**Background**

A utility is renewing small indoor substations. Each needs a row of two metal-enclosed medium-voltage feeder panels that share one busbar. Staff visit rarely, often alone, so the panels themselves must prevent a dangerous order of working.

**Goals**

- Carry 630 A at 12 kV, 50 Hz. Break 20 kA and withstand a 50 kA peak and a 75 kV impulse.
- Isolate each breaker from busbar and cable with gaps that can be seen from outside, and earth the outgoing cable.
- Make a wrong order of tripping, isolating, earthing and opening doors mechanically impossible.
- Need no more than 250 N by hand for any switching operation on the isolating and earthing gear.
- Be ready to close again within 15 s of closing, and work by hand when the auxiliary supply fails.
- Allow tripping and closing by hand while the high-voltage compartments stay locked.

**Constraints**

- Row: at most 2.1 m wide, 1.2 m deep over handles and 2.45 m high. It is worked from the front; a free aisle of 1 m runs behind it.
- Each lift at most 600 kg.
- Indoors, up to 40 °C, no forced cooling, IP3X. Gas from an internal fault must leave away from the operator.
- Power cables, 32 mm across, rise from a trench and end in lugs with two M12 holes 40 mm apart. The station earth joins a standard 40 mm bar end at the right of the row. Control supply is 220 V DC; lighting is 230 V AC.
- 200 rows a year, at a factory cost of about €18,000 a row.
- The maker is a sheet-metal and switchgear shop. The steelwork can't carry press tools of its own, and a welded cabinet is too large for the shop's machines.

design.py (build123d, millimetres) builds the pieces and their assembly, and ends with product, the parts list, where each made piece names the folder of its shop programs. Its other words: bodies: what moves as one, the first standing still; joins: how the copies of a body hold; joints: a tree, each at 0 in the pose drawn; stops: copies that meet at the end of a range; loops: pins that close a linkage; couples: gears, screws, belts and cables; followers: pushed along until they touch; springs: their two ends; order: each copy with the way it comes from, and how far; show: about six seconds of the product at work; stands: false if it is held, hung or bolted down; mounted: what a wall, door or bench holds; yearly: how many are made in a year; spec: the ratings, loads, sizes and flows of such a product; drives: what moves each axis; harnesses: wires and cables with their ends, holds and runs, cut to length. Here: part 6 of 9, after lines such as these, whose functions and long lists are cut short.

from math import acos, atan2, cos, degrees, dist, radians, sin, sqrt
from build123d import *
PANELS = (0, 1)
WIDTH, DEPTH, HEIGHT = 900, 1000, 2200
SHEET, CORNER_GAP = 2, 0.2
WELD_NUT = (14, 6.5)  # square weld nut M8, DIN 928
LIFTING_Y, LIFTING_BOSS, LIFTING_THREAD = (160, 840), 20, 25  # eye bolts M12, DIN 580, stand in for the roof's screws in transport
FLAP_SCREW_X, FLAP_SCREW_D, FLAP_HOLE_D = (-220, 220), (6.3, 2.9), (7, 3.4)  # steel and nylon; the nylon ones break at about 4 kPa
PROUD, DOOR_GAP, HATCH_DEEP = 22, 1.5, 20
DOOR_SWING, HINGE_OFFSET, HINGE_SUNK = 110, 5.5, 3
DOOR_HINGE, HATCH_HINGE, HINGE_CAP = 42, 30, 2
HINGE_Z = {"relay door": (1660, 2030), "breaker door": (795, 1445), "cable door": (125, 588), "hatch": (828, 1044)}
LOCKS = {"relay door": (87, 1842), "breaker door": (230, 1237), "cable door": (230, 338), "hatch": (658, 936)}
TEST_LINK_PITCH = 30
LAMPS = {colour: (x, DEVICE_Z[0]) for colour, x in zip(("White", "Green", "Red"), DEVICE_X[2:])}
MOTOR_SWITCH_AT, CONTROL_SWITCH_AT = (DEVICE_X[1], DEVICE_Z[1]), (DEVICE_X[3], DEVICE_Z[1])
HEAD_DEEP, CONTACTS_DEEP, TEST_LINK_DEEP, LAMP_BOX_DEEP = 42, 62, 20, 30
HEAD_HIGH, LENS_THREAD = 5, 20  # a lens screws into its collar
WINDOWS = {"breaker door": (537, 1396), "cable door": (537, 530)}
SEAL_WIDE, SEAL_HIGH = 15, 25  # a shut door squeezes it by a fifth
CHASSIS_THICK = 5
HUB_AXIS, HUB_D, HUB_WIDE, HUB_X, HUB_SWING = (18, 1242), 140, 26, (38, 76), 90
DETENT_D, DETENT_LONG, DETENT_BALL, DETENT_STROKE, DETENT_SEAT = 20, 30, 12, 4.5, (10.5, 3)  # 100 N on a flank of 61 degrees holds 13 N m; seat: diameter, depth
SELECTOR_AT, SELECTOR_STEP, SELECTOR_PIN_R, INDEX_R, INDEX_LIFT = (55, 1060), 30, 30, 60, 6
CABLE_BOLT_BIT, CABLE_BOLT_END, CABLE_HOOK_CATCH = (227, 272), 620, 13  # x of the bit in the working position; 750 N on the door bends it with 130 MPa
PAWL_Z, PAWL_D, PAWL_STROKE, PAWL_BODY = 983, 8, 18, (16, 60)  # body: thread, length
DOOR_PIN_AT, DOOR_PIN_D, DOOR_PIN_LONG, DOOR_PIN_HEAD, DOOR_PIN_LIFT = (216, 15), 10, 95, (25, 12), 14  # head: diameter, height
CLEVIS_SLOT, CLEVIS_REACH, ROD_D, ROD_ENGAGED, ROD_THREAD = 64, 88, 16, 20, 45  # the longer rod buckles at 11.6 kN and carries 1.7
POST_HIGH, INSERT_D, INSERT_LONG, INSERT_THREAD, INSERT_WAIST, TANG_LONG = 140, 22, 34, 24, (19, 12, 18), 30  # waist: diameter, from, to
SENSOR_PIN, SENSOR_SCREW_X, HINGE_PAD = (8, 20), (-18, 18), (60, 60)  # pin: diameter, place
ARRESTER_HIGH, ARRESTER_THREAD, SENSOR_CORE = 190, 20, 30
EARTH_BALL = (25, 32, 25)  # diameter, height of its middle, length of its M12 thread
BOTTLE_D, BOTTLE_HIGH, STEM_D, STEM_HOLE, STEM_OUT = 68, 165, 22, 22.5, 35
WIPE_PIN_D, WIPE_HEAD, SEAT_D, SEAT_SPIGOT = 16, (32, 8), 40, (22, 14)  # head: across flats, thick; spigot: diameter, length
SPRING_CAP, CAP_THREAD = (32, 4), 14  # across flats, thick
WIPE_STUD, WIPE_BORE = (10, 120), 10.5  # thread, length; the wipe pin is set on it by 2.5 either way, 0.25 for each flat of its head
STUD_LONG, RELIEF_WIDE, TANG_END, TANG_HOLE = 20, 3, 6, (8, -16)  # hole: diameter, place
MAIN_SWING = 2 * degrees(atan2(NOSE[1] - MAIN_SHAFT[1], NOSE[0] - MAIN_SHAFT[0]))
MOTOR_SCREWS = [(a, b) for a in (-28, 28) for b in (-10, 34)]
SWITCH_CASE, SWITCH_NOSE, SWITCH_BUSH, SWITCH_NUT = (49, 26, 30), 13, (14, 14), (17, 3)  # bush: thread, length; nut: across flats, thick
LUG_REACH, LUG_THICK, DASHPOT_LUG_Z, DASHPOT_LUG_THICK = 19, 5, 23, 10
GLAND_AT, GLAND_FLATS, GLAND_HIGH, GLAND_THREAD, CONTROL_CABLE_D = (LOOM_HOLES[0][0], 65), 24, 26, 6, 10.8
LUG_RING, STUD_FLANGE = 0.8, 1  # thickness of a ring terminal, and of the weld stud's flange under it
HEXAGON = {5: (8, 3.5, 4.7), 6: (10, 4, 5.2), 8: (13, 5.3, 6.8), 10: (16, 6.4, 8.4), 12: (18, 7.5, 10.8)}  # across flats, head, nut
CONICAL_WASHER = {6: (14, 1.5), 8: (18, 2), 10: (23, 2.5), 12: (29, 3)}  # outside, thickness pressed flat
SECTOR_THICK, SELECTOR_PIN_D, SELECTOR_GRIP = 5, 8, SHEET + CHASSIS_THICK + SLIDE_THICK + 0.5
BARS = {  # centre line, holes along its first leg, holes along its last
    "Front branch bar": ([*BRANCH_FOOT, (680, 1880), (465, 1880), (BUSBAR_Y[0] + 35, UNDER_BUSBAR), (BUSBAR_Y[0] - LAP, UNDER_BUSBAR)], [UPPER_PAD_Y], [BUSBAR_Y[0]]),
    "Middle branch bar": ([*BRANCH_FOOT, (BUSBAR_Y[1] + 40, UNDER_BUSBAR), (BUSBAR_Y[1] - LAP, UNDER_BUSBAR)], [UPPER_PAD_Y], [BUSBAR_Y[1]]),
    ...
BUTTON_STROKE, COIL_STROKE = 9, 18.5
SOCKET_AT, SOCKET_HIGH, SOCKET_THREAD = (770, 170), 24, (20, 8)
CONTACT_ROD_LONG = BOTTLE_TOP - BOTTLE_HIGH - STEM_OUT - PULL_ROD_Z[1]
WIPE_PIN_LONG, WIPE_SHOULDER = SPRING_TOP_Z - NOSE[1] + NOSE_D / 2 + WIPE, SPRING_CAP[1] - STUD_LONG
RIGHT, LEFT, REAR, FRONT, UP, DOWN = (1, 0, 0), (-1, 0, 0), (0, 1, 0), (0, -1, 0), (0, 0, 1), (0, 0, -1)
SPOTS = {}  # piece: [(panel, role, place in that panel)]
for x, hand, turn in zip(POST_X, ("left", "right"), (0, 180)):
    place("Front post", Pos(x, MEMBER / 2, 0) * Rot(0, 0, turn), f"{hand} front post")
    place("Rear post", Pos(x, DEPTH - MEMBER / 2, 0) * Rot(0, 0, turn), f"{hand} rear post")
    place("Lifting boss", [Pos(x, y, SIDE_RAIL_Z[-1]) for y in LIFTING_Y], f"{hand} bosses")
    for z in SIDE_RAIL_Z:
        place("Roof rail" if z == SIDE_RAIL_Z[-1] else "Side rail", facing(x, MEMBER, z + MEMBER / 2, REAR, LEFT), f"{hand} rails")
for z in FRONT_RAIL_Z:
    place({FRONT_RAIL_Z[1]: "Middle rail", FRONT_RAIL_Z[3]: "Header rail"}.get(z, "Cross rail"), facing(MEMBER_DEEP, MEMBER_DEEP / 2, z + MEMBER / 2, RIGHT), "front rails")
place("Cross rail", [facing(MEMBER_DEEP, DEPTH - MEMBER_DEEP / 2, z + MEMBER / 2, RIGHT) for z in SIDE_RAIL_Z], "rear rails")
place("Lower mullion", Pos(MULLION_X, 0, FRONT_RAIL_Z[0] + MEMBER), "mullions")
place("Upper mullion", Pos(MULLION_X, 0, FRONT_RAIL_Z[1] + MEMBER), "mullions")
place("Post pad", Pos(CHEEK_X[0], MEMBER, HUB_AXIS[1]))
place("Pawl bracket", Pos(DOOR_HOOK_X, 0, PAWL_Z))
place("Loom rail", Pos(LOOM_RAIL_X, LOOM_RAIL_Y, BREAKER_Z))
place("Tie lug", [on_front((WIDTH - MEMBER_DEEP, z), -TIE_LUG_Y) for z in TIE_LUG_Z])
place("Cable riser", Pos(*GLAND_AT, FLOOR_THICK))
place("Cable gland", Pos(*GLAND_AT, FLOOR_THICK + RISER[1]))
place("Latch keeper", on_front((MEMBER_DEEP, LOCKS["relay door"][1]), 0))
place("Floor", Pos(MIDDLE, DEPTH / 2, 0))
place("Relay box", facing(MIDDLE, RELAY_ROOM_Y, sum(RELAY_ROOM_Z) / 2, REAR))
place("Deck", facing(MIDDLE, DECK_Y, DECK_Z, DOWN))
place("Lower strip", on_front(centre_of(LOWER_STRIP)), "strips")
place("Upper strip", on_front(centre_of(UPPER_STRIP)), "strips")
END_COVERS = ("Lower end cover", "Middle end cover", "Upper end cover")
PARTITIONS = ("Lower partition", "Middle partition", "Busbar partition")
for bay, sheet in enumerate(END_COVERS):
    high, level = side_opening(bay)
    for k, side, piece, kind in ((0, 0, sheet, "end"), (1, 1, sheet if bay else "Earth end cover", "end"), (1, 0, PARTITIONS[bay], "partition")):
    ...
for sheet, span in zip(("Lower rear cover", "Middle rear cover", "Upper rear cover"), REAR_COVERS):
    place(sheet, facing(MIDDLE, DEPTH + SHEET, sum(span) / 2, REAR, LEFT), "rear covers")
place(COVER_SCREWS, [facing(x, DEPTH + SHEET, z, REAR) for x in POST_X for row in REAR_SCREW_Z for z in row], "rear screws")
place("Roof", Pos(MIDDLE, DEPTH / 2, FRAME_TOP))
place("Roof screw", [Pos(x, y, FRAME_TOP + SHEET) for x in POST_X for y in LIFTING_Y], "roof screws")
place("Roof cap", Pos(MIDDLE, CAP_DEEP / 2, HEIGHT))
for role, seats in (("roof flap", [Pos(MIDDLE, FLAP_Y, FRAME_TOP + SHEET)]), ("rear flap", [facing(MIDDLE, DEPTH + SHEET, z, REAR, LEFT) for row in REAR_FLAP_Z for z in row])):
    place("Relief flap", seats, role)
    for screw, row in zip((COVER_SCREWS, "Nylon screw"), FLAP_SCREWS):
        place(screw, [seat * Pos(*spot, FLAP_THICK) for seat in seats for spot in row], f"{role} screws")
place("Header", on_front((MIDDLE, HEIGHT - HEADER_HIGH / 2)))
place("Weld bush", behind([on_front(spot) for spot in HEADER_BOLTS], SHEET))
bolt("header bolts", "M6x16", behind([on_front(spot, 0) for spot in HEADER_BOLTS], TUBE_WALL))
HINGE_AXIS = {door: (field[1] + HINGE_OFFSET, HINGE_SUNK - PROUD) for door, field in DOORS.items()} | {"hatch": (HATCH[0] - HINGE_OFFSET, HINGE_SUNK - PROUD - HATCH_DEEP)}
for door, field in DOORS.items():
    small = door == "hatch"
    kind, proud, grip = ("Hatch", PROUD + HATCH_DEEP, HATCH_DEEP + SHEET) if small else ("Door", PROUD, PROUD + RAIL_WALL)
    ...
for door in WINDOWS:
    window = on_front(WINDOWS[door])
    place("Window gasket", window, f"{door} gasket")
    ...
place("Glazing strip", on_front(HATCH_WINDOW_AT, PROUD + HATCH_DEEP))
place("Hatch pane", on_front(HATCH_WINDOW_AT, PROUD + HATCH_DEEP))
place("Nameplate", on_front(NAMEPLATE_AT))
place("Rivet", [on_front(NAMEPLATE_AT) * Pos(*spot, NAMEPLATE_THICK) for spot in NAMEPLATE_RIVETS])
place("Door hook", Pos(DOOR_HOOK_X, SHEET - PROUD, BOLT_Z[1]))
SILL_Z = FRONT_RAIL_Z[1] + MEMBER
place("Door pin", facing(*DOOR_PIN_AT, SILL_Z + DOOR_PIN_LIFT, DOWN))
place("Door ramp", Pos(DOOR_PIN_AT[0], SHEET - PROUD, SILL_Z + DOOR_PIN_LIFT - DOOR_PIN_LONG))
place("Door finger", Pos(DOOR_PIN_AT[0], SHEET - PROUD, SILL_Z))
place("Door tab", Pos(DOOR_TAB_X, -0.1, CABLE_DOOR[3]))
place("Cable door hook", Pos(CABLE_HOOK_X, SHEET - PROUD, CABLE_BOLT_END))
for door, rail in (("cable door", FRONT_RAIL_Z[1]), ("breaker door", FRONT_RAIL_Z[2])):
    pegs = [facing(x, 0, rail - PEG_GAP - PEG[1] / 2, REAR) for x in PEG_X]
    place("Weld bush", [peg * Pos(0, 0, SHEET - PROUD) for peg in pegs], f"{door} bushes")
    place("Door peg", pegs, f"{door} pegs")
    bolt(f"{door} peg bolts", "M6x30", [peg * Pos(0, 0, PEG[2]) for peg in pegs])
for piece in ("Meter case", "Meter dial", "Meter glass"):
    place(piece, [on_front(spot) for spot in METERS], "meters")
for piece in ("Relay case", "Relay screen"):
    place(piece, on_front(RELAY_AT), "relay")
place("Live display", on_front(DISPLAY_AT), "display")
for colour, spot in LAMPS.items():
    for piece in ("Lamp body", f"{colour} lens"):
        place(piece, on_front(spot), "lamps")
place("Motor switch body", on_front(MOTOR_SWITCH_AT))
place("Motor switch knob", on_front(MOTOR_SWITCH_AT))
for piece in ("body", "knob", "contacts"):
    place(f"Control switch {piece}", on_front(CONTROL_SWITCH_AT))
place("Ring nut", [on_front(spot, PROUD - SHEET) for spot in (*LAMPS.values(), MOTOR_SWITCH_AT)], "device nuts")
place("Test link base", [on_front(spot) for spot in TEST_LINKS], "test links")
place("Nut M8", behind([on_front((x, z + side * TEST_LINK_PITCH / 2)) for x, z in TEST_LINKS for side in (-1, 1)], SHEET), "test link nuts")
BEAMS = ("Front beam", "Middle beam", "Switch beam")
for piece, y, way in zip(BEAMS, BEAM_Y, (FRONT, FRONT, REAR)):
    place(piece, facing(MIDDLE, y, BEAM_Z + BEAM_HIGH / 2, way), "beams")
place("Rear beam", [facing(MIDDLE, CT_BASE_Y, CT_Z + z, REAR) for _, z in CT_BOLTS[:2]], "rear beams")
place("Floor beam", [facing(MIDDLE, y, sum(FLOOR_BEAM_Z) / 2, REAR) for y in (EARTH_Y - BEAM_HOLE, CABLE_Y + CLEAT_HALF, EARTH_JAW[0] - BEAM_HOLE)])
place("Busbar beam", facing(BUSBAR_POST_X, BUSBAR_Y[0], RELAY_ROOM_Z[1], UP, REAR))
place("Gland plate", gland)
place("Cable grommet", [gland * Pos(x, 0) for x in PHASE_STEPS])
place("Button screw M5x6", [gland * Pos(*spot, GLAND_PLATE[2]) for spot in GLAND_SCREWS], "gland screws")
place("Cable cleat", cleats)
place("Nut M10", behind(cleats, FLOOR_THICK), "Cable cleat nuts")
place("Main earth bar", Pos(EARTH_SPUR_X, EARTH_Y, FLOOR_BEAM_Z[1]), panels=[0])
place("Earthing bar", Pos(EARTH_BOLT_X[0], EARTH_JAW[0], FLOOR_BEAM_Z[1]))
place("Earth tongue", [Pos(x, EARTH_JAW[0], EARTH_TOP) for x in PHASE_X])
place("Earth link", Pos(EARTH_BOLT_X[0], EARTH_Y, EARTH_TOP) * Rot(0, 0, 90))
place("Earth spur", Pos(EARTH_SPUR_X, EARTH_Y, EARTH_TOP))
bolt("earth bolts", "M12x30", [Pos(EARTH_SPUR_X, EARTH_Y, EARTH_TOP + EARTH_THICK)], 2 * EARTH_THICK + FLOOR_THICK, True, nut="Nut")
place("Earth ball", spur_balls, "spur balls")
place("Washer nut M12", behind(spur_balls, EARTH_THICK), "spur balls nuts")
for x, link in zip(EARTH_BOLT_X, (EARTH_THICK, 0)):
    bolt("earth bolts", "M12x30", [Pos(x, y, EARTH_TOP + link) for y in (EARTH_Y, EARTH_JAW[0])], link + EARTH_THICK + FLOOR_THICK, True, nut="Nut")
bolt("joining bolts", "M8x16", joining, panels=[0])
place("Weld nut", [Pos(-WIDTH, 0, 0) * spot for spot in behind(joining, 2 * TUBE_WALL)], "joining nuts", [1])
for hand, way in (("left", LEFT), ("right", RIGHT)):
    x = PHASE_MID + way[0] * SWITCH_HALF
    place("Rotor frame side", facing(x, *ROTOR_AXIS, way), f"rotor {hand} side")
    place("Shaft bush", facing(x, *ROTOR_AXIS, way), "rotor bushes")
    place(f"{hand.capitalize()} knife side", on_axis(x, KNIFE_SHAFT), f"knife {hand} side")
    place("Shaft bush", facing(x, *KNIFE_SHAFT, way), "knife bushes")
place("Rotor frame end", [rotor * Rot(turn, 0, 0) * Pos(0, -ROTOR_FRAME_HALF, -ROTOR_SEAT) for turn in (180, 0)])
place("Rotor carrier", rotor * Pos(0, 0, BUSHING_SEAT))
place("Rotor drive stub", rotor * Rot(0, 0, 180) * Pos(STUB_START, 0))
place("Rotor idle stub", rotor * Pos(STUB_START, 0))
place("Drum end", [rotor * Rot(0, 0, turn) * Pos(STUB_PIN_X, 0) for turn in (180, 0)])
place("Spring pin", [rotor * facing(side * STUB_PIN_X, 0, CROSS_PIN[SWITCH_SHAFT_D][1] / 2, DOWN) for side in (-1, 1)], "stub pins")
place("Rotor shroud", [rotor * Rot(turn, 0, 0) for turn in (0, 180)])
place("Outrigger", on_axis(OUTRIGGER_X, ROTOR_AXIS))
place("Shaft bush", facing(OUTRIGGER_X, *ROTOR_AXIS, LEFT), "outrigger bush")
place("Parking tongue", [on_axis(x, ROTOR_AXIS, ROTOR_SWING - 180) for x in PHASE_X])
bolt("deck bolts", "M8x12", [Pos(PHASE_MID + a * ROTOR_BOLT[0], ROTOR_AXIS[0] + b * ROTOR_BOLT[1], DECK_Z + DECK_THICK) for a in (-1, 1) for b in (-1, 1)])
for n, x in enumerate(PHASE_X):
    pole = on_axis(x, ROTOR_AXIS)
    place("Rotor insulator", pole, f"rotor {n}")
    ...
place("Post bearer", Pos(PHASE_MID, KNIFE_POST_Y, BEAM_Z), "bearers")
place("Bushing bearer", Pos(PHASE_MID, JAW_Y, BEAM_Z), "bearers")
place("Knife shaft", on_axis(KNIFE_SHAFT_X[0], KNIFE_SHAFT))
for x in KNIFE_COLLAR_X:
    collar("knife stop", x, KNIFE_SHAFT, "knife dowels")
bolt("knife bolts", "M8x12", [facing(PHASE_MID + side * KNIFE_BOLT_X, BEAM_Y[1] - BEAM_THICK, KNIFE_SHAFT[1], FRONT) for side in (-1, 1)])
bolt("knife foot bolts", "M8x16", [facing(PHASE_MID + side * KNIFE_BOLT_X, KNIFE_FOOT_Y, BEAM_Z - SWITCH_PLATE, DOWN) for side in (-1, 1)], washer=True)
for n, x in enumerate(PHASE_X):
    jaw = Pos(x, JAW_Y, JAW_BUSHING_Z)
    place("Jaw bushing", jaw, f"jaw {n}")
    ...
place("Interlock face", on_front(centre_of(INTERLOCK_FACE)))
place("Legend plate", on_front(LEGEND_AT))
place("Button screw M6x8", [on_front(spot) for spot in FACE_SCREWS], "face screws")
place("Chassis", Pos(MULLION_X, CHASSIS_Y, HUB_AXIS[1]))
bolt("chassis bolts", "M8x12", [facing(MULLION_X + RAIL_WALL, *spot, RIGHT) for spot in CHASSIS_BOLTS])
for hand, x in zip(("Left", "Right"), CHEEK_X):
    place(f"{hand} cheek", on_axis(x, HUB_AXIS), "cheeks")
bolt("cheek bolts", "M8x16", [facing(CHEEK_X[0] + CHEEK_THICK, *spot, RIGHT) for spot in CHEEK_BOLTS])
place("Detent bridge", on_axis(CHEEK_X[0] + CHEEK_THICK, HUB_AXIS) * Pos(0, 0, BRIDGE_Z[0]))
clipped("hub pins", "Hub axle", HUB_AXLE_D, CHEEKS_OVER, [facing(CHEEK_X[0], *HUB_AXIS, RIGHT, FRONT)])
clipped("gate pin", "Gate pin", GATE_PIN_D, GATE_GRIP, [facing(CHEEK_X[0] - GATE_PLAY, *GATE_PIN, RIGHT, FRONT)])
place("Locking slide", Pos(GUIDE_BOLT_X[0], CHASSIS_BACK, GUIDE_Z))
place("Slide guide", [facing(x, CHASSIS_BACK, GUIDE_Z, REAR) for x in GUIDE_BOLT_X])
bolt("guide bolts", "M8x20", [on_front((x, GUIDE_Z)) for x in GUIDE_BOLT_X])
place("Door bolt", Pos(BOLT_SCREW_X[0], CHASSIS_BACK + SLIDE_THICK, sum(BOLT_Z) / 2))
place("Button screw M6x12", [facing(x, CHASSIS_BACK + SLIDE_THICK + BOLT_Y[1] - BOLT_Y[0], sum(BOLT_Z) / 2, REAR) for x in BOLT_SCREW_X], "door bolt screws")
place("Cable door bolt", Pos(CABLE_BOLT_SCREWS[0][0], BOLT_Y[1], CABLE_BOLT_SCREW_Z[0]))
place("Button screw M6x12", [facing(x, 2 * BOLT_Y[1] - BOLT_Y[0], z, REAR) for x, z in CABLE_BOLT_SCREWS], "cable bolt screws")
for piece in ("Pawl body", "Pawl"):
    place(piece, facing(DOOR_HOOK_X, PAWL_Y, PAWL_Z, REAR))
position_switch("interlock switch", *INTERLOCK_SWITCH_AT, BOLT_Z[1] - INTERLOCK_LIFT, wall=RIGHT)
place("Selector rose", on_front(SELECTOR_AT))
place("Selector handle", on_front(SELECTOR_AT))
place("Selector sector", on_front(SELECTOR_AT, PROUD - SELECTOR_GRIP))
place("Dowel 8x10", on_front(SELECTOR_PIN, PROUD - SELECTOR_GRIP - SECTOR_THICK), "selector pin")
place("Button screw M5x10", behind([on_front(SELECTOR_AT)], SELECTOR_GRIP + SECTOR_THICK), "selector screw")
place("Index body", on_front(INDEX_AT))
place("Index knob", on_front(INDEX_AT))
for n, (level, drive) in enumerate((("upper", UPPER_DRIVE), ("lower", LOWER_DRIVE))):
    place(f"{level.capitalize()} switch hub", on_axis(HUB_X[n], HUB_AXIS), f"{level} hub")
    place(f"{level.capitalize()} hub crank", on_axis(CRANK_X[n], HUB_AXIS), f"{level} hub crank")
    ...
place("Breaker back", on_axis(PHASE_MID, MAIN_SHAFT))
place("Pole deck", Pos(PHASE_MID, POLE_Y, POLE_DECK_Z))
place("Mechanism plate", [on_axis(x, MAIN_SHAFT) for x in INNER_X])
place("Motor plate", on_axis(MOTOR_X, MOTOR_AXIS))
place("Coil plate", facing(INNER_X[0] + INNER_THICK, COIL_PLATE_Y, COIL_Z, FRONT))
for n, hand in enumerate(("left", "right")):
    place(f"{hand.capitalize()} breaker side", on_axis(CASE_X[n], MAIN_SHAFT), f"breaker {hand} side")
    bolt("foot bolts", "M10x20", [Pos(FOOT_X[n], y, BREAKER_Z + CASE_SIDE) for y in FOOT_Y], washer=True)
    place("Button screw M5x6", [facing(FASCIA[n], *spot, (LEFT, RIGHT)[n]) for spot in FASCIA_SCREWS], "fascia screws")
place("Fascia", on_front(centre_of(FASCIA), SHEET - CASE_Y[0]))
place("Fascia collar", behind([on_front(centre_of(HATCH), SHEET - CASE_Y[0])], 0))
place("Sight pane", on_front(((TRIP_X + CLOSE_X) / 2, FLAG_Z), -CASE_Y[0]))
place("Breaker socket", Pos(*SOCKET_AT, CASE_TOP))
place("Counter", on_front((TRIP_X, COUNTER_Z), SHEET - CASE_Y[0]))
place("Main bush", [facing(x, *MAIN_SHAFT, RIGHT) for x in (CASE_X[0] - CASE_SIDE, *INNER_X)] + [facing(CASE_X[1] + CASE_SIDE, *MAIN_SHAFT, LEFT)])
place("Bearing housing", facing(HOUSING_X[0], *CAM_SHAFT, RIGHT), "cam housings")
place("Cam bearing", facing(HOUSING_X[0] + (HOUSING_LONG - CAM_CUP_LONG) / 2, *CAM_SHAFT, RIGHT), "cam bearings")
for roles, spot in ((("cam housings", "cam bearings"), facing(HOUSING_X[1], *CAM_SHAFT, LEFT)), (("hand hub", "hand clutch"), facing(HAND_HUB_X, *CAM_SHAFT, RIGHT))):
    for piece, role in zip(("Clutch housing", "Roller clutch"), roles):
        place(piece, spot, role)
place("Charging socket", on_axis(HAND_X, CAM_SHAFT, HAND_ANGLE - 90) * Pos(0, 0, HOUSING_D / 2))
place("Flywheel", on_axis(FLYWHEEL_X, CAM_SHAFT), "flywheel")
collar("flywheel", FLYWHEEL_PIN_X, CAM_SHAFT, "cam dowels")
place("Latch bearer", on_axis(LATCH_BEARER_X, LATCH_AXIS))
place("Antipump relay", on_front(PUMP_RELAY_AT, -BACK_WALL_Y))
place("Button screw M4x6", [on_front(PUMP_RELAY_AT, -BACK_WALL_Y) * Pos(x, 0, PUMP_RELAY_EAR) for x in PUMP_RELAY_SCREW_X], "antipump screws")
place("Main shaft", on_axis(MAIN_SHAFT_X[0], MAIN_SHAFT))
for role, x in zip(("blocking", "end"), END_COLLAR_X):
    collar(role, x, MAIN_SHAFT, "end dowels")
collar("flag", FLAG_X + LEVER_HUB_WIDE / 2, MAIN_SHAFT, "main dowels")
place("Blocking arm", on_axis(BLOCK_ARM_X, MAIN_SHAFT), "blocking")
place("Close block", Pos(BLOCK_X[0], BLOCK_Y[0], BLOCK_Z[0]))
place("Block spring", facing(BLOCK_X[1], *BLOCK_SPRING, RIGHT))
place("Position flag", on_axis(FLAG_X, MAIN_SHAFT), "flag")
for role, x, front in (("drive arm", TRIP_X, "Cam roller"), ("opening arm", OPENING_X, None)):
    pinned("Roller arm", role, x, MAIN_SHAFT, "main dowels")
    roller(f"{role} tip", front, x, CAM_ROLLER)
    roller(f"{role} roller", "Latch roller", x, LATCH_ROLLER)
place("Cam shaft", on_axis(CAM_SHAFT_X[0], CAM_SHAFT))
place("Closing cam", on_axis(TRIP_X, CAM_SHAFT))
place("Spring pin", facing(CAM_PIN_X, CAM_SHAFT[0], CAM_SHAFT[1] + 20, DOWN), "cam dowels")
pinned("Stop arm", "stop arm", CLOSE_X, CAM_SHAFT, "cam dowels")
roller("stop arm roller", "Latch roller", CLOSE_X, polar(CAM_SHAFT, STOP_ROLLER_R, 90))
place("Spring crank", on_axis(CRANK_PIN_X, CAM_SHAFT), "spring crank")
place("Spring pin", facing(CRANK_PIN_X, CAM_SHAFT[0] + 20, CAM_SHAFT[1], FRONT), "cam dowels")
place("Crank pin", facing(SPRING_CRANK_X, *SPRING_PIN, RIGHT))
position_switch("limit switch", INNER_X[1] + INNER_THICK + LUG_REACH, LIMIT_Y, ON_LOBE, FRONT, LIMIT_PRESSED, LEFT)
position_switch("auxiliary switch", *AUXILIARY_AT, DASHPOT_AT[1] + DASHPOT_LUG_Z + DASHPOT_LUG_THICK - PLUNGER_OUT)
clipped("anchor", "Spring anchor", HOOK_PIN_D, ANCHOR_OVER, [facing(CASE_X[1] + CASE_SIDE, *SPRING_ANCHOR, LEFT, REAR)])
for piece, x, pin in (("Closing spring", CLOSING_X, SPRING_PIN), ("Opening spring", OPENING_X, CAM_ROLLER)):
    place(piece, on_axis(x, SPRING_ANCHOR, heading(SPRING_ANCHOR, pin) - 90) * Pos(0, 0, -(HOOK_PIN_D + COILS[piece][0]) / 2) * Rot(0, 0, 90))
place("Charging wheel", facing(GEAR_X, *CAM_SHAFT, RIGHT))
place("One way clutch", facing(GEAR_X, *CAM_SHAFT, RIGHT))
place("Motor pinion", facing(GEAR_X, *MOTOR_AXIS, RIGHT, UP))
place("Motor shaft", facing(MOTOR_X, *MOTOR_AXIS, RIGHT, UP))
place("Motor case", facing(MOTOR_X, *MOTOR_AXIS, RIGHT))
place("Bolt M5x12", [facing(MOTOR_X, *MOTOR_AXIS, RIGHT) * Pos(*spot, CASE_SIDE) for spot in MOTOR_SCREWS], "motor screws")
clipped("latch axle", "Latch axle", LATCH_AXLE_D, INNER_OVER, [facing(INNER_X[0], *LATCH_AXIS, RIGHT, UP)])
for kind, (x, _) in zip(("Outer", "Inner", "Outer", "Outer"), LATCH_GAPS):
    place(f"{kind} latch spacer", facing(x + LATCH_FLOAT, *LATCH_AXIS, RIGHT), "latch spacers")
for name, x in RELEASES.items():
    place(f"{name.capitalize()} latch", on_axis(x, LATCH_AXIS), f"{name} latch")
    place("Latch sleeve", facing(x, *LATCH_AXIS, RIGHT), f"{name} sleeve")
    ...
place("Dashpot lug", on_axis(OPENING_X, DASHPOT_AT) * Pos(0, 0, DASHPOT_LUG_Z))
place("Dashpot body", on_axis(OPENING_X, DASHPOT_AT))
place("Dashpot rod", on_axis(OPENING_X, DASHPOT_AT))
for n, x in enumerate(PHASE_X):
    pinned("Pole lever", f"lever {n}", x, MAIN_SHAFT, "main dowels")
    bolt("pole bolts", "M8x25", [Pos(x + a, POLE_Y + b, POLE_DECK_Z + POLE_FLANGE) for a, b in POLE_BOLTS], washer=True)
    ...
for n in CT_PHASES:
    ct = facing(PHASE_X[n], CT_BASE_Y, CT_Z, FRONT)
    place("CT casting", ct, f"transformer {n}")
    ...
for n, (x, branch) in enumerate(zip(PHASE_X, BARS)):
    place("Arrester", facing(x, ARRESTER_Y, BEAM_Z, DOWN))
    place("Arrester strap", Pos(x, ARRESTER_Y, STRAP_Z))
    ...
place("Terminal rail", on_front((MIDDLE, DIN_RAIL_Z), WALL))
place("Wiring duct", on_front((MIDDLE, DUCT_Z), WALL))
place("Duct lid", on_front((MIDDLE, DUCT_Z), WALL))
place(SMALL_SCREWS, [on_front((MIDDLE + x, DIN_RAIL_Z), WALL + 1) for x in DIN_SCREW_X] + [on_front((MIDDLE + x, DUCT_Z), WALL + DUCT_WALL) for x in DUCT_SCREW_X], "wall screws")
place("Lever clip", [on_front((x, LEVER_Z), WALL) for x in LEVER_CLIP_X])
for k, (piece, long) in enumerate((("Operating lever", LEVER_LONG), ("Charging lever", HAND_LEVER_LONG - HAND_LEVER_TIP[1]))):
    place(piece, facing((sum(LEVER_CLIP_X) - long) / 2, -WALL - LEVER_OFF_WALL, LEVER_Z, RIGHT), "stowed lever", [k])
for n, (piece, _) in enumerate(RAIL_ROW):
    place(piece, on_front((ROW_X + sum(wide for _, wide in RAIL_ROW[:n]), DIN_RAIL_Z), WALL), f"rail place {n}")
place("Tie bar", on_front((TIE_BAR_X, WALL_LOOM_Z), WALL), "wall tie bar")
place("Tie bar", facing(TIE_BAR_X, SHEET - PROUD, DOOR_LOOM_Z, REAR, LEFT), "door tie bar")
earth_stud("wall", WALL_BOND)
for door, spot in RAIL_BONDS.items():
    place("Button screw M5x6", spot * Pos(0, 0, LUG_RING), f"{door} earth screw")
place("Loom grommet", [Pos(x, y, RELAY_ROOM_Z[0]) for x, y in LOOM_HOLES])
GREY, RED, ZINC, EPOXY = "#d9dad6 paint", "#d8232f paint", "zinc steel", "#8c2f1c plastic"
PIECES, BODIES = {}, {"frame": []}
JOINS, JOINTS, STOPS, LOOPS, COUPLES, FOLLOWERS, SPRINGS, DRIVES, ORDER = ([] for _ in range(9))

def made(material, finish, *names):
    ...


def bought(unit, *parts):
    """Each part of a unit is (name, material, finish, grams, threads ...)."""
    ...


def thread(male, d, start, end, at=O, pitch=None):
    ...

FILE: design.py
STANDARDS = {"Bolt": "ISO4017", "Nut": "ISO4032", "Lock nut": "ISO7040", "Cap screw": "ISO4762", "Button screw": "ISO7380", "Tapping screw": "TAPPING", "Clip": "DIN6799"}
PIECES.update({name: {"bought": f"{STANDARDS[kind]} {size}"} for name in SPOTS for kind, _, size in [name.rpartition(" ")] if kind in STANDARDS and any(c.isdigit() for c in size)})
PIECES["Rivet"] = {"bought": "RIVET 3x3"}

made("mild steel S235", GREY, "Front post", "Rear post", "Side rail", "Roof rail", "Cross rail", "Header rail", "Lower mullion", "Upper mullion", "Latch keeper", "Cover strip", "Floor", "Deck", "Door hook",
     "Loom rail", "Cable riser", "Lifting boss", "Middle rail", "Post pad", "Pawl bracket", "Door ramp", "Door finger", "Cable door hook", "Tie lug")
made("steel DC01", GREY, "Relay box", *END_COVERS, "Earth end cover", *PARTITIONS, "Lower rear cover", "Middle rear cover", "Upper rear cover", "Roof", "Roof cap", "Relief flap",
     "Lower strip", "Upper strip", "Relay door", "Breaker door", "Cable door", "Hatch", "Door stiffener", "Door tab", "Tie bar")
PIECES["Middle partition"]["folder"] = PIECES["Middle end cover"]["folder"]
made("steel DC01", RED, "Header")
made("aluminium 5052-H32", "#474a5e paint", "Nameplate")
made("ABS V0", "black plastic", "Window frame")
made("rubber EPDM", "black rubber", "Window gasket", "Glazing strip")
made("PC", "clear", "Hatch pane", "Sight pane")
made("mild steel S235", ZINC, "Lock tongue")
bought("toughened safety glass 192 x 108 x 4", ("Window pane", "glass", "clear", 205))
for door in ("Relay", "Breaker", "Cable"):
    bought(f"self-adhesive dust seal of soft PU foam {SEAL_WIDE} x {SEAL_HIGH} for the {door.lower()} door", (f"{door} door seal", "foam", "black rubber", 40))
bought("weld stud M6 x 16, ISO 13918 PT, steel 4.8, copper plated", ("Weld stud M6x16", "mild steel S235", "copper", 4, thread(True, 6, STUD_FLANGE, 16)))
bought("tapped weld bush M6, 12 x 20", ("Weld bush", "mild steel S235", "steel", 13, thread(False, 6, PROUD - SHEET, 0)))
bought("square weld nut M8, DIN 928, plain steel", ("Weld nut", "mild steel S235", "steel", 7, thread(False, 8, 0, WELD_NUT[1])))
bought("nylon break-away screw 2.9 x 9.5", ("Nylon screw", "PA6", "white plastic", 0.1, thread(True, FLAP_SCREW_D[1], 0, -9.5, pitch=-1.1)))
bought("steel spacer sleeve 6.4 x 16 x 20", ("Door peg", "steel", ZINC, 26))
bought("button head screw M12 x 20, ISO 7380, 10.9", ("Roof screw", "steel", ZINC, 27, thread(True, 12, 0, -20)))
for kind, size, grams in (("Door", "10 x 42, right hand", 12), ("Hatch", "10 x 30, left hand", 8)):
    bought(f"weld-on lift-off hinge {size}, with stop, pin half", (f"{kind} hinge pin", "mild steel S235", "blackened steel", 2 * grams))
    bought(f"weld-on lift-off hinge {size}, with stop, socket half", (f"{kind} hinge socket", "mild steel S235", "blackened steel", grams))
bought("cabinet L-handle 112 mm, quarter turn with detents and key cylinder", ("Lock rose", "zinc", "chrome", 55, thread(True, 22, 0, -16)), ("Door handle", "zinc", "chrome", 150, thread(False, 5, -27.5, -15.5)))
bought("cabinet L-handle 67 mm, quarter turn with detents and key cylinder", ("Hatch rose", "zinc", "chrome", 45, thread(True, 22, 0, -16)), ("Hatch handle", "zinc", "chrome", 95, thread(False, 5, -25, -13)))
bought("panel nut M22 x 1.5", ("Ring nut", "brass", "nickel", 10, thread(False, 22, 0, -5)))
bought("moving-iron panel meter 120 x 120, 5 A or 100 V input", ("Meter case", "ABS", "#2b2b2e plastic", 300), ("Meter dial", "aluminium", "#eef0fb paint", 25), ("Meter glass", "glass", "clear", 25))
bought("feeder protection relay 220 V DC 10 W, 5 A inputs", ("Relay case", "aluminium", "#cfd1d8 paint", 2100), ("Relay screen", "glass", "#272c6b plastic", 20))
bought("live-line display 12 kV, three-phase", ("Live display", "ABS", "#4b4952 plastic", 220))
bought("compartment lamp 230 V 5 W LED with switch", ("Lamp box", "ABS", "#e9e6e0 plastic", 170), ("Lamp box rocker", "PC", "#d9506a plastic", 4))
bought("signal lamp 22 mm, LED, 220 V DC, screw terminals", ("Lamp body", "PA6", "black plastic", 16, thread(True, 22, 0, -27), thread(False, LENS_THREAD, HEAD_HIGH, 0)),
       *[(f"{colour} lens", "PC", f"{tint} plastic", 4, thread(True, LENS_THREAD, HEAD_HIGH, 0.5)) for colour, tint in zip(LAMPS, ("white", "#3fae86", "#b5173a"))])
bought("on-off knob switch 220 V DC 3 A for a 22 mm hole, with tag holder", ("Motor switch body", "PA6", "black plastic", 32, thread(True, 22, 0, -16)), ("Motor switch knob", "PA6", "black plastic", 7))
bought("rotary cam switch 16 A, trip-0-close, spring return, 22 mm fixing", ("Control switch body", "PA6", "#dcdcda plastic", 23, thread(True, 22, 0, -16)),
       ("Control switch knob", "PA6", "#e6e6e4 plastic", 8), ("Control switch contacts", "PA6", "black plastic", 85, thread(False, 22, -SHEET, -16)))
bought("test link 10 A, with screw terminals in insulating posts", ("Test link base", "bakelite", "#d8cfaa plastic", 22, *[thread(True, 8, 0, -TEST_LINK_DEEP, (0, side * TEST_LINK_PITCH / 2)) for side in (-1, 1)]))
made("mild steel S235", GREY, *BEAMS, "Rear beam", "Floor beam", "Busbar beam")
made("mild steel S235", ZINC, "Chassis", "Left cheek", "Right cheek", "Detent bridge", "Selector sector", "Rotor frame side", "Rotor frame end", "Outrigger", "Left knife side", "Right knife side",
     "Post bearer", "Door pin", "Upper drive rod", "Lower drive rod",
     "Left breaker side", "Right breaker side", "Breaker back", "Pole deck", "Mechanism plate", "Motor plate", "Coil plate", "Dashpot lug", "Switch lug", "Outer latch spacer", "Inner latch spacer",
     "Latch bearer", "Flywheel")
made("structural steel S355", ZINC, "Rotor crank", "Drive crank", "Door bolt", "Close block", "Shaft collar", "Main collar", "Blocking arm", "Spring crank",
     "Cable door bolt", "Bearing housing", "Clutch housing", "Charging socket")
made("alloy steel 42CrMo4", ZINC, "Knife arm", "Pole lever", "Roller arm", "Stop arm")
made("steel C45", ZINC, "Hub axle", "Slide guide", "Rotor drive stub", "Rotor idle stub", "Knife shaft", "Spring anchor", "Wipe pin", "Spring seat", "Spring cap", "Latch sleeve")
made("structural steel S355", "chrome", "Upper switch hub", "Lower switch hub", "Upper hub crank", "Lower hub crank")
made("wear steel 450 HB", "blackened steel", "Locking slide")
made("alloy steel 42CrMo4", "blackened steel", "Main shaft", "Crank pin", "Charging wheel", "Motor pinion", "Operating lever", "Charging lever", "Gate pin")

made("case-hardening steel 16MnCr5", "blackened steel", "Closing cam", "Trip latch", "Close latch", "Latch axle", "Cam shaft")
made("stainless steel 304", "stainless steel", "Rotor carrier", "Drum end", "Rotor shroud", "Bushing bearer")
made("stainless steel 304", "chrome", "Interlock face")  # mirror-polished
made("aluminium 5052-H32", "aluminium", "Gland plate", "Legend plate")
made("steel DC01", "#46608f paint", "Fascia", "Fascia collar")
made("steel DC01", RED, "Position flag")
made("acetal (POM)", "#8d2032 plastic", "Trip button")
made("acetal (POM)", "#2c8a6c plastic", "Close button")
PIECES["Close button"]["folder"] = PIECES["Trip button"]["folder"]
made("bronze CuSn12", "bronze", "Shaft bush", "Main bush", "Fork pin")
made("brass C360", "brass", "Insert", "Rod insert", "CT secondary stud", "Blade spacer")
made("cast epoxy", EPOXY, "Contact post", "Rotor insulator", "Jaw bushing", "Knife link", "Wall bushing", "Pole shell", "Pull rod", "CT casting")
made("copper ETP", "copper", *BARS, "Arrester strap", "Busbar", "Main earth bar", "Earthing bar", "Earth link", "Earth spur", "CT primary")  # tinned at the joints
made("copper ETP", "silver", "Earth tongue", "Parking tongue", "Rotor pad", "Hinge pad", "Rotor tongue", "Hinge tongue", "Rotor blade", "Knife blade", "Jaw rod", "Upper terminal", "Lower terminal", "Contact rod", "CT terminal")
made("grain-oriented electrical steel", "steel", "CT core")
made("copper winding", "copper", "CT winding")
made("spring steel", "blackened steel", "Blade spring", "Contact spring", "Closing spring", "Opening spring", "Latch spring", "Block spring")
for piece, threads in {"Insert": [thread(False, 12, 0, INSERT_THREAD)], "Rod insert": [thread(False, WIPE_STUD[0], 0, INSERT_THREAD)],
                       "Wipe pin": [thread(True, CAP_THREAD, WIPE_SHOULDER, SPRING_CAP[1]), thread(False, WIPE_STUD[0], -WIPE_PIN_LONG - WIPE_HEAD[1], STUD_LONG - WIPE_PIN_LONG - WIPE_HEAD[1])],
                       "Spring cap": [thread(False, CAP_THREAD, WIPE_SHOULDER, SPRING_CAP[1])],
                       "Contact rod": [thread(True, 10, CONTACT_ROD_LONG, CONTACT_ROD_LONG + STUD_LONG)]}.items():
    PIECES[piece]["threads"] = threads
for d, long, grams in ((6, 20, 8), (8, 16, 14), (8, 25, 17), (8, 30, 19), (10, 20, 29), (12, 25, 48), (12, 30, 52), (12, 35, 56), (12, 40, 60)):
    bought(f"hexagon bolt M{d} x {long}, 8.8, with captive conical washer, DIN 6900-5", (f"Washer bolt M{d}x{long}", "steel", ZINC, grams, thread(True, d, 0, CONICAL_WASHER[d][1] - long)))
for d, grams in ((8, 8), (12, 28)):
    bought(f"hexagon nut M{d}, class 8, with captive conical washer {CONICAL_WASHER[d][0]} across", (f"Washer nut M{d}", "steel", ZINC, grams, thread(False, d, CONICAL_WASHER[d][1], CONICAL_WASHER[d][1] + HEXAGON[d][2])))
bought("stud bolt M10 x 120, 8.8, DIN 976, with thread lock at one end", ("Wipe stud", "steel", ZINC, 60, thread(True, WIPE_STUD[0], 0, WIPE_STUD[1])))
bought("hexagon bolt M10 x 55, 8.8, with plain shank, ISO 4014", ("Clamp bolt", "steel", ZINC, 45, thread(True, 10, -29, -55)))
PIECES["Rod nut"] = {"bought": f"ISO4035 M{ROD_D}"}
bought("ball plunger M20 x 1.5 with thread lock, ball 12, stroke 4.5, spring 84 to 166 N",
       ("Detent body", "steel", "blackened steel", 52, thread(True, DETENT_D, 0, DETENT_LONG)), ("Detent ball", "bearing steel 100Cr6", "steel", 7))
bought("long-stroke spring plunger M16 with thread lock, pin 8, stroke 20, spring 13 to 40 N",
       ("Pawl body", "steel", "blackened steel", 70, thread(True, PAWL_BODY[0], 2, PAWL_BODY[1] + 2)), ("Pawl", "steel", "steel", 13))
PIECES.update({f"Dowel {size}": {"bought": f"ISO2338 {size}"} for size in ("8x10", "8x20")})
for d, long, grams in ((10, 30, 18), (10, 45, 27), (12, 30, 26)):
    bought(f"hardened dowel pin {d} m6 x {long}, steel, ISO 8734", (f"Dowel {d}x{long}", "bearing steel 100Cr6", "steel", grams))
bought("drawn cup needle bearing HK2020, 20 x 26 x 20, greased, static rating 27 kN", ("Needle bearing", "bearing steel 100Cr6", "steel", 24))
bought("drawn cup needle bearing HK2512, 25 x 32 x 12, greased, static rating 14 kN", ("Cam bearing", "bearing steel 100Cr6", "steel", 20))
bought("drawn cup roller clutch with needle bearings HFL2530, 25 x 32 x 30, greased, 66 N m", ("Roller clutch", "bearing steel 100Cr6", "steel", 44))
bought("plunger position switch, three changeover contacts 220 V DC 2 A, stroke 6, screw terminals, bush M14 x 1",
       ("Switch case", "PA6-GF30 V0", "black plastic", 62, thread(True, SWITCH_BUSH[0], 0, SWITCH_BUSH[1])), ("Switch plunger", "steel", "steel", 8))
bought("thin panel nut M14x1, hexagon 17, 3 thick, brass", ("Switch nut", "brass", "nickel", 2.5, thread(False, SWITCH_BUSH[0], 0, SWITCH_NUT[1])))
bought("M23 receptacle, 12 contacts 250 V 8 A, solder cups, M20 x 1.5", ("Breaker socket", "zinc", "nickel", 55, thread(True, SOCKET_THREAD[0], 0, -SOCKET_THREAD[1])))
bought("roll pin 8 x 40, ISO 8752", ("Spring pin", "spring steel", "blackened steel", 8.9))
bought("long clevis M16, pin 10, slot 8.4 x 64", ("Clevis", "free-cutting steel 11SMnPb30", ZINC, 185, thread(False, ROD_D, CLEVIS_REACH, CLEVIS_SLOT)))
bought("lever handle 106 mm on a 72 mm rose", ("Selector rose", "zinc", "chrome", 190, thread(True, 22, 0, -SHEET - CHASSIS_THICK)),
       ("Selector handle", "zinc", "chrome", 140, thread(False, 5, -SELECTOR_GRIP - SECTOR_THICK, 12 - SELECTOR_GRIP - SECTOR_THICK)))
bought("sprung pull pin M12, pin 6, red knob 30", ("Index body", "steel", ZINC, 18, thread(True, 12, 0, -SHEET - CHASSIS_THICK)), ("Index knob", "PA6", "#d02a45 plastic", 18))
bought("indoor post insulator 12 kV, 140 high, M12", ("Post insulator", "cast epoxy", EPOXY, 850, thread(False, 12, 0, INSERT_THREAD), thread(False, 12, POST_HIGH, POST_HIGH - INSERT_THREAD)))
bought("capacitive sensing post insulator 12 kV, 140 high, foot M12 with locating pin, head 2 x M8 at 36",
       ("Sensing insulator", "cast epoxy", EPOXY, 950, thread(False, 12, 0, INSERT_THREAD), *[thread(False, 8, POST_HIGH, POST_HIGH - INSERT_THREAD, (x, 0)) for x in SENSOR_SCREW_X]))
bought("zinc oxide surge arrester 17 kV 5 kA, silicone housed, on an M10 stud",
       ("Arrester", "ceramic ZnO varistor", "#8b8f94 plastic", 1200, thread(True, 10, 0, -ARRESTER_THREAD), thread(False, 10, ARRESTER_HIGH, ARRESTER_HIGH - ARRESTER_THREAD)))
bought("vacuum interrupter with 11 mm gap, 12 kV 630 A 20 kA", ("Interrupter bottle", "ceramic and stainless", "white", 1350, thread(False, 10, 0, 25)),
       ("Interrupter stem", "silver-plated copper", "silver", 236, thread(False, 10, BOTTLE_HIGH + STEM_OUT, BOTTLE_HIGH + STEM_OUT - 25)))
bought("louvred sliding contact bush 22 x 28 x 20, 800 A", ("Sliding contact", "beryllium copper", "silver", 35))
bought("needle track roller 12 x 30 x 17.6", ("Cam roller", "bearing steel 100Cr6", "steel", 78))
bought("needle track roller 12 x 20 x 17.6", ("Latch roller", "bearing steel 100Cr6", "steel", 26))
bought("sprag one-way clutch bearing 25 x 52 x 15, 85 N m", ("One way clutch", "bearing steel 100Cr6", "steel", 140))
bought("spring charging gear motor 220 V DC 70 W, 25 rpm, 15 N m, with key", ("Motor case", "steel", "dark grey paint", 2100, *[thread(False, 5, 0, -12, spot) for spot in MOTOR_SCREWS]), ("Motor shaft", "steel", "steel", 40))
bought("push solenoid 220 V DC 250 W short duty, stroke 18.5, 80 N", ("Coil body", "steel", "black paint", 330, thread(True, 22, 0, -11)), ("Coil plunger", "steel", "steel", 30))
bought("oil dashpot M20 x 1.5, stroke 6, 20 J", ("Dashpot body", "steel", "blackened steel", 145, thread(True, 20, DASHPOT_LUG_Z, DASHPOT_LUG_Z + DASHPOT_LUG_THICK)), ("Dashpot rod", "steel", "chrome", 11))
bought("flange-mounted auxiliary relay 220 V DC 2 W, one make and one break contact 5 A, screw terminals", ("Antipump relay", "PC V0", "grey plastic", 85))
bought("snap-in operations counter 26 x 14, 220 V DC", ("Counter", "ABS", "#c8ccd6 plastic", 14))
bought("stepped cable entry seal for a 56 hole", ("Cable grommet", "rubber EPDM", "black rubber", 16))
bought("open grommet for a 32 hole, bore 24", ("Loom grommet", "rubber EPDM", "black rubber", 5))
bought("cable gland M20 x 1.5 for 6 to 12 mm, IP68", ("Cable gland", "brass", "nickel", 45, thread(True, 20, 0, -GLAND_THREAD)))
bought("single cable cleat for 32 mm, on an M10 stud", ("Cable cleat", "PA6-GF30 V0", "black plastic", 190, thread(True, 10, 0, -16)))
bought("fixed ball point 25 mm for portable earths, M12 x 25, 20 kA for 1 s", ("Earth ball", "copper ETP", "silver", 148, thread(True, 12, 0, -EARTH_BALL[2])))
bought("strip of 36 rail terminals 4 mm2 32 A with bridges; the first is an earth terminal that clamps on the rail", ("Terminal strip", "PA6-GF30 V0", "light grey plastic", 320))
bought("miniature circuit breaker 2-pole 6 A, 250 V DC or AC", ("Control breaker", "PA6-GF30 V0", "white plastic", 210))
bought("screw end clamp for 35 mm rail", ("End stop", "PA6", "grey plastic", 14))
bought("top-hat rail 35 x 7.5 x 500, slotted, EN 60715", ("Terminal rail", "galvanised steel DX51D", ZINC, 165))
bought("slotted wiring duct 40 x 60 x 500", ("Wiring duct", "PVC", "grey plastic", 190))
bought("snap-on lid for a wiring duct 40 x 500", ("Duct lid", "PVC", "grey plastic", 43))
bought("push-mount tool clip for 16 mm", ("Lever clip", "PA6", "black plastic", 3))


# ---------------------------------------------------------------- how it is joined, moves and goes together
ROLES = {}  # (panel, role): {copy: place}
for piece, spots in SPOTS.items():
    for number, (k, role, spot) in enumerate(spots, 1):
        ROLES.setdefault((k, role), {})[f"{piece}-{number}"] = spot


class Panel:
    """Names the copies, bodies and joints of one panel."""

    def __init__(self, k):
        self.k = k

    def __call__(self, name):
        return name if name == "frame" else f"{name} {self.k + 1}"

    def all(self, *roles):
        return [copy for role in roles for copy in ROLES[self.k, role]]

    def one(self, *roles):
        return [self.all(role)[0] for role in roles]

    def at(self, x, y, z):
        return [x + self.k * WIDTH, y, z]

    def pose(self, values):
        return {self(joint): value for joint, value in values.items()}

    def join(self, role, other, how, pick=None):
        """Joins the copies of two roles: the fewer are shared out among the more, unless pick names one for each."""
        a, b = self.all(role), self.all(other)
        count = max(len(a), len(b))
        JOINS.extend([[copy, b[i], how] for copy, i in zip(a, pick)] if pick else [[a[i * len(a) // count], b[i * len(b) // count], how] for i in range(count)])

    def joint(self, name, kind, on, roles, at, axis, span=None, after=None, **more):
        BODIES[self(name)] = self.all(*roles)
        JOINTS.append({"name": self(name), "type": kind, "on": self(on), "moves": self(name), "at": self.at(*at), "axis": axis}
                      | ({"range": span} if span else {}) | ({"after": self.pose(after)} if after else {}) | more)

    def stop(self, joint, ends, *roles):
        STOPS.extend({"joint": self(joint), "at": end, "between": self.one(*roles)} for end in ends)

    def put(self, roles, *moves, **more):
        """A step; moves are (way, travel), from the place outward."""
        step = {"put": [f"@{self(roles[1:])}"] if roles[0] == "@" else self.all(*roles.split(", "))}
        if len(moves) == 1:
            return step | {"from": moves[0][0], "travel": moves[0][1]} | more
        return step | ({"path": [[v * travel for v in way] for way, travel in moves]} if moves else {}) | more

    def along(self, role, axis, travel, then=(), singly=False):
        """Steps that bring each copy of a role along one of its own axes; then are further moves outward."""
        ways = {}
        for copy, spot in ROLES.get((self.k, role), {}).items():
            ways.setdefault((tuple(round(v, 4) for v in (spot * Pos(axis)).position - spot.position), singly and copy), []).append(copy)
        return [self.put(role, (way, travel), *then) | {"put": names} for (way, _), names in ways.items()]

    def fasten(self, *roles, travel=50, then=(), nuts=(), singly=False):
        return [step for role in roles for step in self.along(role, UP, travel, then, singly) + self.along(f"{role} nuts", UP, 20, nuts, singly)]

    def insert(self, *roles, travel=50):
        return [step for role in roles for step in self.along(role, DOWN, travel)]

    def pin(self, *roles, travel=50, then=()):
        return [step for role in roles for step in self.along(role, DOWN, travel, then) + self.along(f"{role} clips", LEFT, 25)]

    def follow(self, joint, toward, *roles):
        FOLLOWERS.append({"joint": self(joint), "between": self.one(*roles), "toward": toward})

    def spring(self, role, start, end):
        SPRINGS.append({"copy": self.all(role)[0], "from": [self(start[0]), self.at(*start[1:])], "to": [self(end[0]), self.at(*end[1:])]})

    def group(self, name, *steps):
        return {"group": self(name), "steps": list(steps)}


ROW = [Panel(k) for k in PANELS]
OUT = 1100  # from anywhere inside to beyond the frame
PHASES = {0: "A", 1: "B", 2: "C"}

ISOLATING = {"trip coil": COIL_STROKE, "breaker": MAIN_SWING, "index knob": INDEX_LIFT, "selector": SELECTOR_STEP}
MAINTENANCE = ISOLATING | {"lower hub": HUB_SWING, "upper hub": HUB_SWING, "selector": 2 * SELECTOR_STEP}


def build_frame(p):
    """The welded shell, MIG stitch welds throughout. It is coated after these steps, and nothing is welded to it later."""
    for hand in ("left", "right"):
        for end in ("front", "rear"):
            p.join(f"{hand} rails", f"{hand} {end} post", "weld")
            p.join(f"{end} rails", f"{hand} {end} post", "weld")
        p.join("Floor", f"{hand} rails", "weld", [0])
        p.join("Deck", f"{hand} rails", "weld", [2])
        p.join("Relay box", f"{hand} front post", "weld")
        p.join(f"{hand} bosses", f"{hand} rails", "weld", [3] * len(LIFTING_Y))
    for role in ("Deck", "Loom rail", "Cable riser", "wall tie bar"):
        p.join(role, "Relay box", "weld")
    p.join("Loom rail", "beams", "weld")
    p.join("Cable riser", "Floor", "weld")
    p.join("wall earth stud", "wall tie bar", "weld")
    for rails in ([0, 2], [2, 1]):
        p.join("mullions", "front rails", "weld", rails)
    p.join("Latch keeper", "left front post", "weld")
    p.join("Post pad", "left front post", "weld")
    p.join("Pawl bracket", "mullions", "weld", [1])
    p.join("strips", "left front post", "weld")
    p.join("strips", "mullions", "weld")
    p.join("Tie lug", "right front post", "weld")
    cover_strips = []
    for hand, way in (("left", LEFT), ("right", RIGHT))[:p.k + 1]:
        p.join(f"{hand} cover strips", f"{hand} rails", "weld", [0, 1, 1, 2, 2, 3])
        cover_strips.append(p.put(f"{hand} cover strips", (way, 100)))
    return [p.put("left front post"), p.put("left rails", (REAR, 100)), p.put("left rear post", (REAR, 100)), p.put("front rails, rear rails", (RIGHT, 100)),
            p.put("Floor", (RIGHT, OUT)), p.put("Relay box", (RIGHT, OUT)), p.put("Deck", (RIGHT, OUT)), p.put("beams, rear beams, Busbar beam, Floor beam", (RIGHT, OUT)),
            p.put("Cable riser", (RIGHT, OUT)), p.put("Loom rail", (RIGHT, 100)), p.put("wall tie bar", (FRONT, 250)), p.put("wall earth stud", (FRONT, 250)),
            p.put("right front post, right rear post", (RIGHT, 100)), p.put("right rails", (RIGHT, 100)), p.put("mullions, Latch keeper", (FRONT, 100)),
            p.put("Post pad, Pawl bracket", (REAR, 20), (RIGHT, 40), (UP, 100), (FRONT, 250)), p.put("strips", (FRONT, 100)), *cover_strips, p.put("left bosses, right bosses", (UP, 100)),
            p.put("Tie lug", (LEFT, 20), (DOWN, 100), (FRONT, 150)), *p.along("joining nuts", UP, 45, singly=True), p.put("relay door pins, breaker door pins, cable door pins", (FRONT, 50))]


def build_doors(p):
    """The doors are welded and equipped on the bench, then hung on their pins."""
    instruments = ["meters", "relay", "display", "lamps", "test links", "Motor switch body, Motor switch knob", "Control switch body, Control switch knob"]
    carried = {"relay door": [*instruments[:5], "Motor switch body", "Control switch body", "Control switch contacts", "device nuts", "test link nuts", "door tie bar"],
               "breaker door": ["hatch pins", "Nameplate", "Rivet", "Door hook", "Door finger"], "cable door": ["Door tab", "Door ramp", "Cable door hook"], "hatch": ["Glazing strip", "Hatch pane"]}
    welded = {"breaker door": [p.put("hatch pins", (FRONT, 50)), p.put("Door hook, Door finger", (REAR, 50))], "cable door": [p.put("Door tab", (UP, 50)), p.put("Door ramp, Cable door hook", (REAR, 50))],
              "relay door": [p.put("door tie bar", (REAR, 50))]}
    fitted = {"relay door": [*[p.put(unit, (FRONT, 150)) for unit in instruments], p.put("device nuts", (REAR, 150)), p.put("Control switch contacts", (REAR, 150)), *p.fasten("test link nuts")],
              "breaker door": [p.put("Nameplate", (FRONT, 50)), *p.fasten("Rivet")], "hatch": [p.put("Glazing strip", (FRONT, 50)), p.put("Hatch pane", (FRONT, 50))]}
    in_the_way = {"relay door": ("header bolts", [0, 15, 0]), "breaker door": ("Door pin", [0, 0, 20])}
    freed = {"breaker door": MAINTENANCE, "cable door": MAINTENANCE | {"breaker door handle": 90, "breaker door": 90}}
    steps = []
    for door in ("cable door", "hatch", "breaker door", "relay door"):
        small = door == "hatch"
        own = ["sockets", "rose", "rose nut"] + ["seal", "stiffener", "earth stud", "earth nut"] * (not small) + ["gasket", "pane", "window", "window screws", "lamp", "bushes", "pegs", "peg bolts"] * (door in WINDOWS)
        p.joint(door, "hinge", "breaker door" if small else "frame", [door, *[f"{door} {role}" for role in own], *carried[door]], (*HINGE_AXIS[door], HINGE_Z[door][0]), DOWN if small else UP,
                [0, DOOR_SWING], freed.get(door, {}) | {f"{door} handle": 90}, lifts_off=small)
        p.stop(door, [DOOR_SWING], f"{door} sockets", f"{door} pins")
        p.joint(f"{door} handle", "hinge", door, [f"{door} {role}" for role in ("handle", "tongue", "tongue screw")], (LOCKS[door][0], -PROUD, LOCKS[door][1]), FRONT, [0, 90],
                holds_by=p.one(f"{door} rose", f"{door} handle"))
        p.join(f"{door} sockets", door, "weld")
        p.join(f"{door} pins", "breaker door" if small else "right front post", "weld")
        bench = [p.put(door), p.put(f"{door} sockets", (LEFT if small else RIGHT, 50)), *welded.get(door, [])]
        if door in WINDOWS:
            p.join(f"{door} bushes", door, "weld")
            bench.append(p.put(f"{door} bushes", (REAR, 50)))
        if not small:
            p.join(f"{door} stiffener", door, "weld")  # spot welds
            p.join(f"{door} earth stud", door, "weld")
            p.join(f"{door} seal", door, "glue")
            bench += [p.put(f"{door} stiffener, {door} earth stud", (REAR, 50)), p.put(f"{door} seal", (REAR, 80)), *p.fasten(f"{door} earth nut")]
        if door in WINDOWS:
            JOINS.append([*p.one(f"{door} lamp", door), "snap"])
            bench += [*[p.put(f"{door} {role}", (FRONT, 120)) for role in ("gasket", "pane", "window", "lamp")], *p.fasten(f"{door} window screws")]
        bench += [*fitted.get(door, []), p.put(f"{door} rose, {door} handle", (FRONT, 80)), p.put(f"{door} rose nut", (REAR, 50))]
        over_breaker = [(UP, WINDOWS["breaker door"][1] - LOCKS[door][1]), (REAR, 200)] * (door == "breaker door")
        tongue = [p.put(f"{door} tongue", (REAR, 15), *over_breaker), *p.fasten(f"{door} tongue screw", travel=15, then=over_breaker)]
        before, after = (tongue, []) if door == "relay door" else ([], tongue)
        after += p.fasten(f"{door} pegs", f"{door} peg bolts", travel=80, then=[(DOWN, 120), (REAR, OUT)])
        if door == "cable door":
            past_riser = [(DOWN, 420), (RIGHT, 22), (REAR, OUT)]
            after += [p.put("Cable door bolt", (UP, CABLE_HOOK_CATCH + 1), (REAR, 13), (LEFT, 8), (REAR, 25), *past_riser), *p.fasten("cable bolt screws", then=past_riser),
                      p.put("Door pin", (UP, DOOR_PIN_LONG), (RIGHT, 5), (FRONT, 250))]
        lift = (HATCH_HINGE if small else DOOR_HINGE) / 2 - HINGE_CAP + 0.5
        aside = {"aside": {copy: in_the_way[door][1] for copy in p.all(in_the_way[door][0])}} if door in in_the_way else {}
        (fitted["breaker door"] if small else steps).extend([p.group(door, *bench, *before), p.put(f"@{door}", (UP, lift), (FRONT, 250), **aside), *after])
    for switch, spot, span in (("Motor", MOTOR_SWITCH_AT, [-90, 0]), ("Control", CONTROL_SWITCH_AT, [-45, 45])):
        p.joint(f"{switch.lower()} switch", "hinge", "relay door", [f"{switch} switch knob"], (spot[0], -PROUD, spot[1]), FRONT, span)
    JOINS.extend([glass, case, "glue"] for glass, case in zip(p.all("meters")[-2:], p.all("meters")))
    JOINS.extend([copy, *p.one("relay door"), "snap"] for copy in p.all("meters")[:2] + p.one("relay", "display"))
    for piece, door in (("Door hook", "breaker door"), ("Door finger", "breaker door"), ("Door tab", "cable door"), ("Door ramp", "cable door"), ("Cable door hook", "cable door")):
        p.join(piece, door, "weld")
    p.joint("door pin", "slide", "frame", ["Door pin"], (*DOOR_PIN_AT, SILL_Z), UP, [-DOOR_PIN_LIFT, 0], lifts_off=True)
    p.follow("door pin", -1, "Door pin", "Door ramp")
    p.join("door tie bar", "relay door", "weld")
    return steps


def build_top(p):
    p.join("Weld bush", "Header", "weld")
    p.join("Roof cap", "Roof", "weld")
    return [p.group("header", p.put("Header"), p.put("Weld bush", (REAR, 50))), p.put("@header", (FRONT, 100)),
            p.group("roof", p.put("Roof"), p.put("Roof cap", (UP, 50)), p.put("roof flap", (UP, 50)), *p.fasten("roof flap screws")), p.put("@roof", (UP, 100)), *p.fasten("roof screws"),
            p.put("rear covers", (REAR, 100)), *p.fasten("rear screws"), p.put("rear flap", (REAR, 50)), *p.fasten("rear flap screws")]


def cast(p, role, *metal):
    """The step in which resin is cast round its metal."""
    for insert in metal:
        p.join(insert, role, "overmould")
    return p.insert(role, travel=600)[0]


def insulator(p, role, *metal):
    metal = (f"{role} inserts", *metal)
    return p.group(role, p.put(", ".join(metal)), cast(p, role, *metal))


def weld_lever(p, role, way):
    p.join(role, f"{role} collar", "weld")
    return p.group(role, p.put(f"{role} collar"), p.put(role, (way, 50)))


def fit_rollers(p, role, *rollers):
    steps = [p.put(role)]
    for name in (f"{role} {place}" for place in rollers):
        p.join(f"{name} pin", role, "press")
        steps += [p.put(name, (UP, 80))] if (p.k, name) in ROLES else []
        steps += [p.put("Opening spring", (UP, 80))] if name == "opening arm tip" else []
        steps += p.insert(f"{name} pin")
    return p.group(role, *steps)
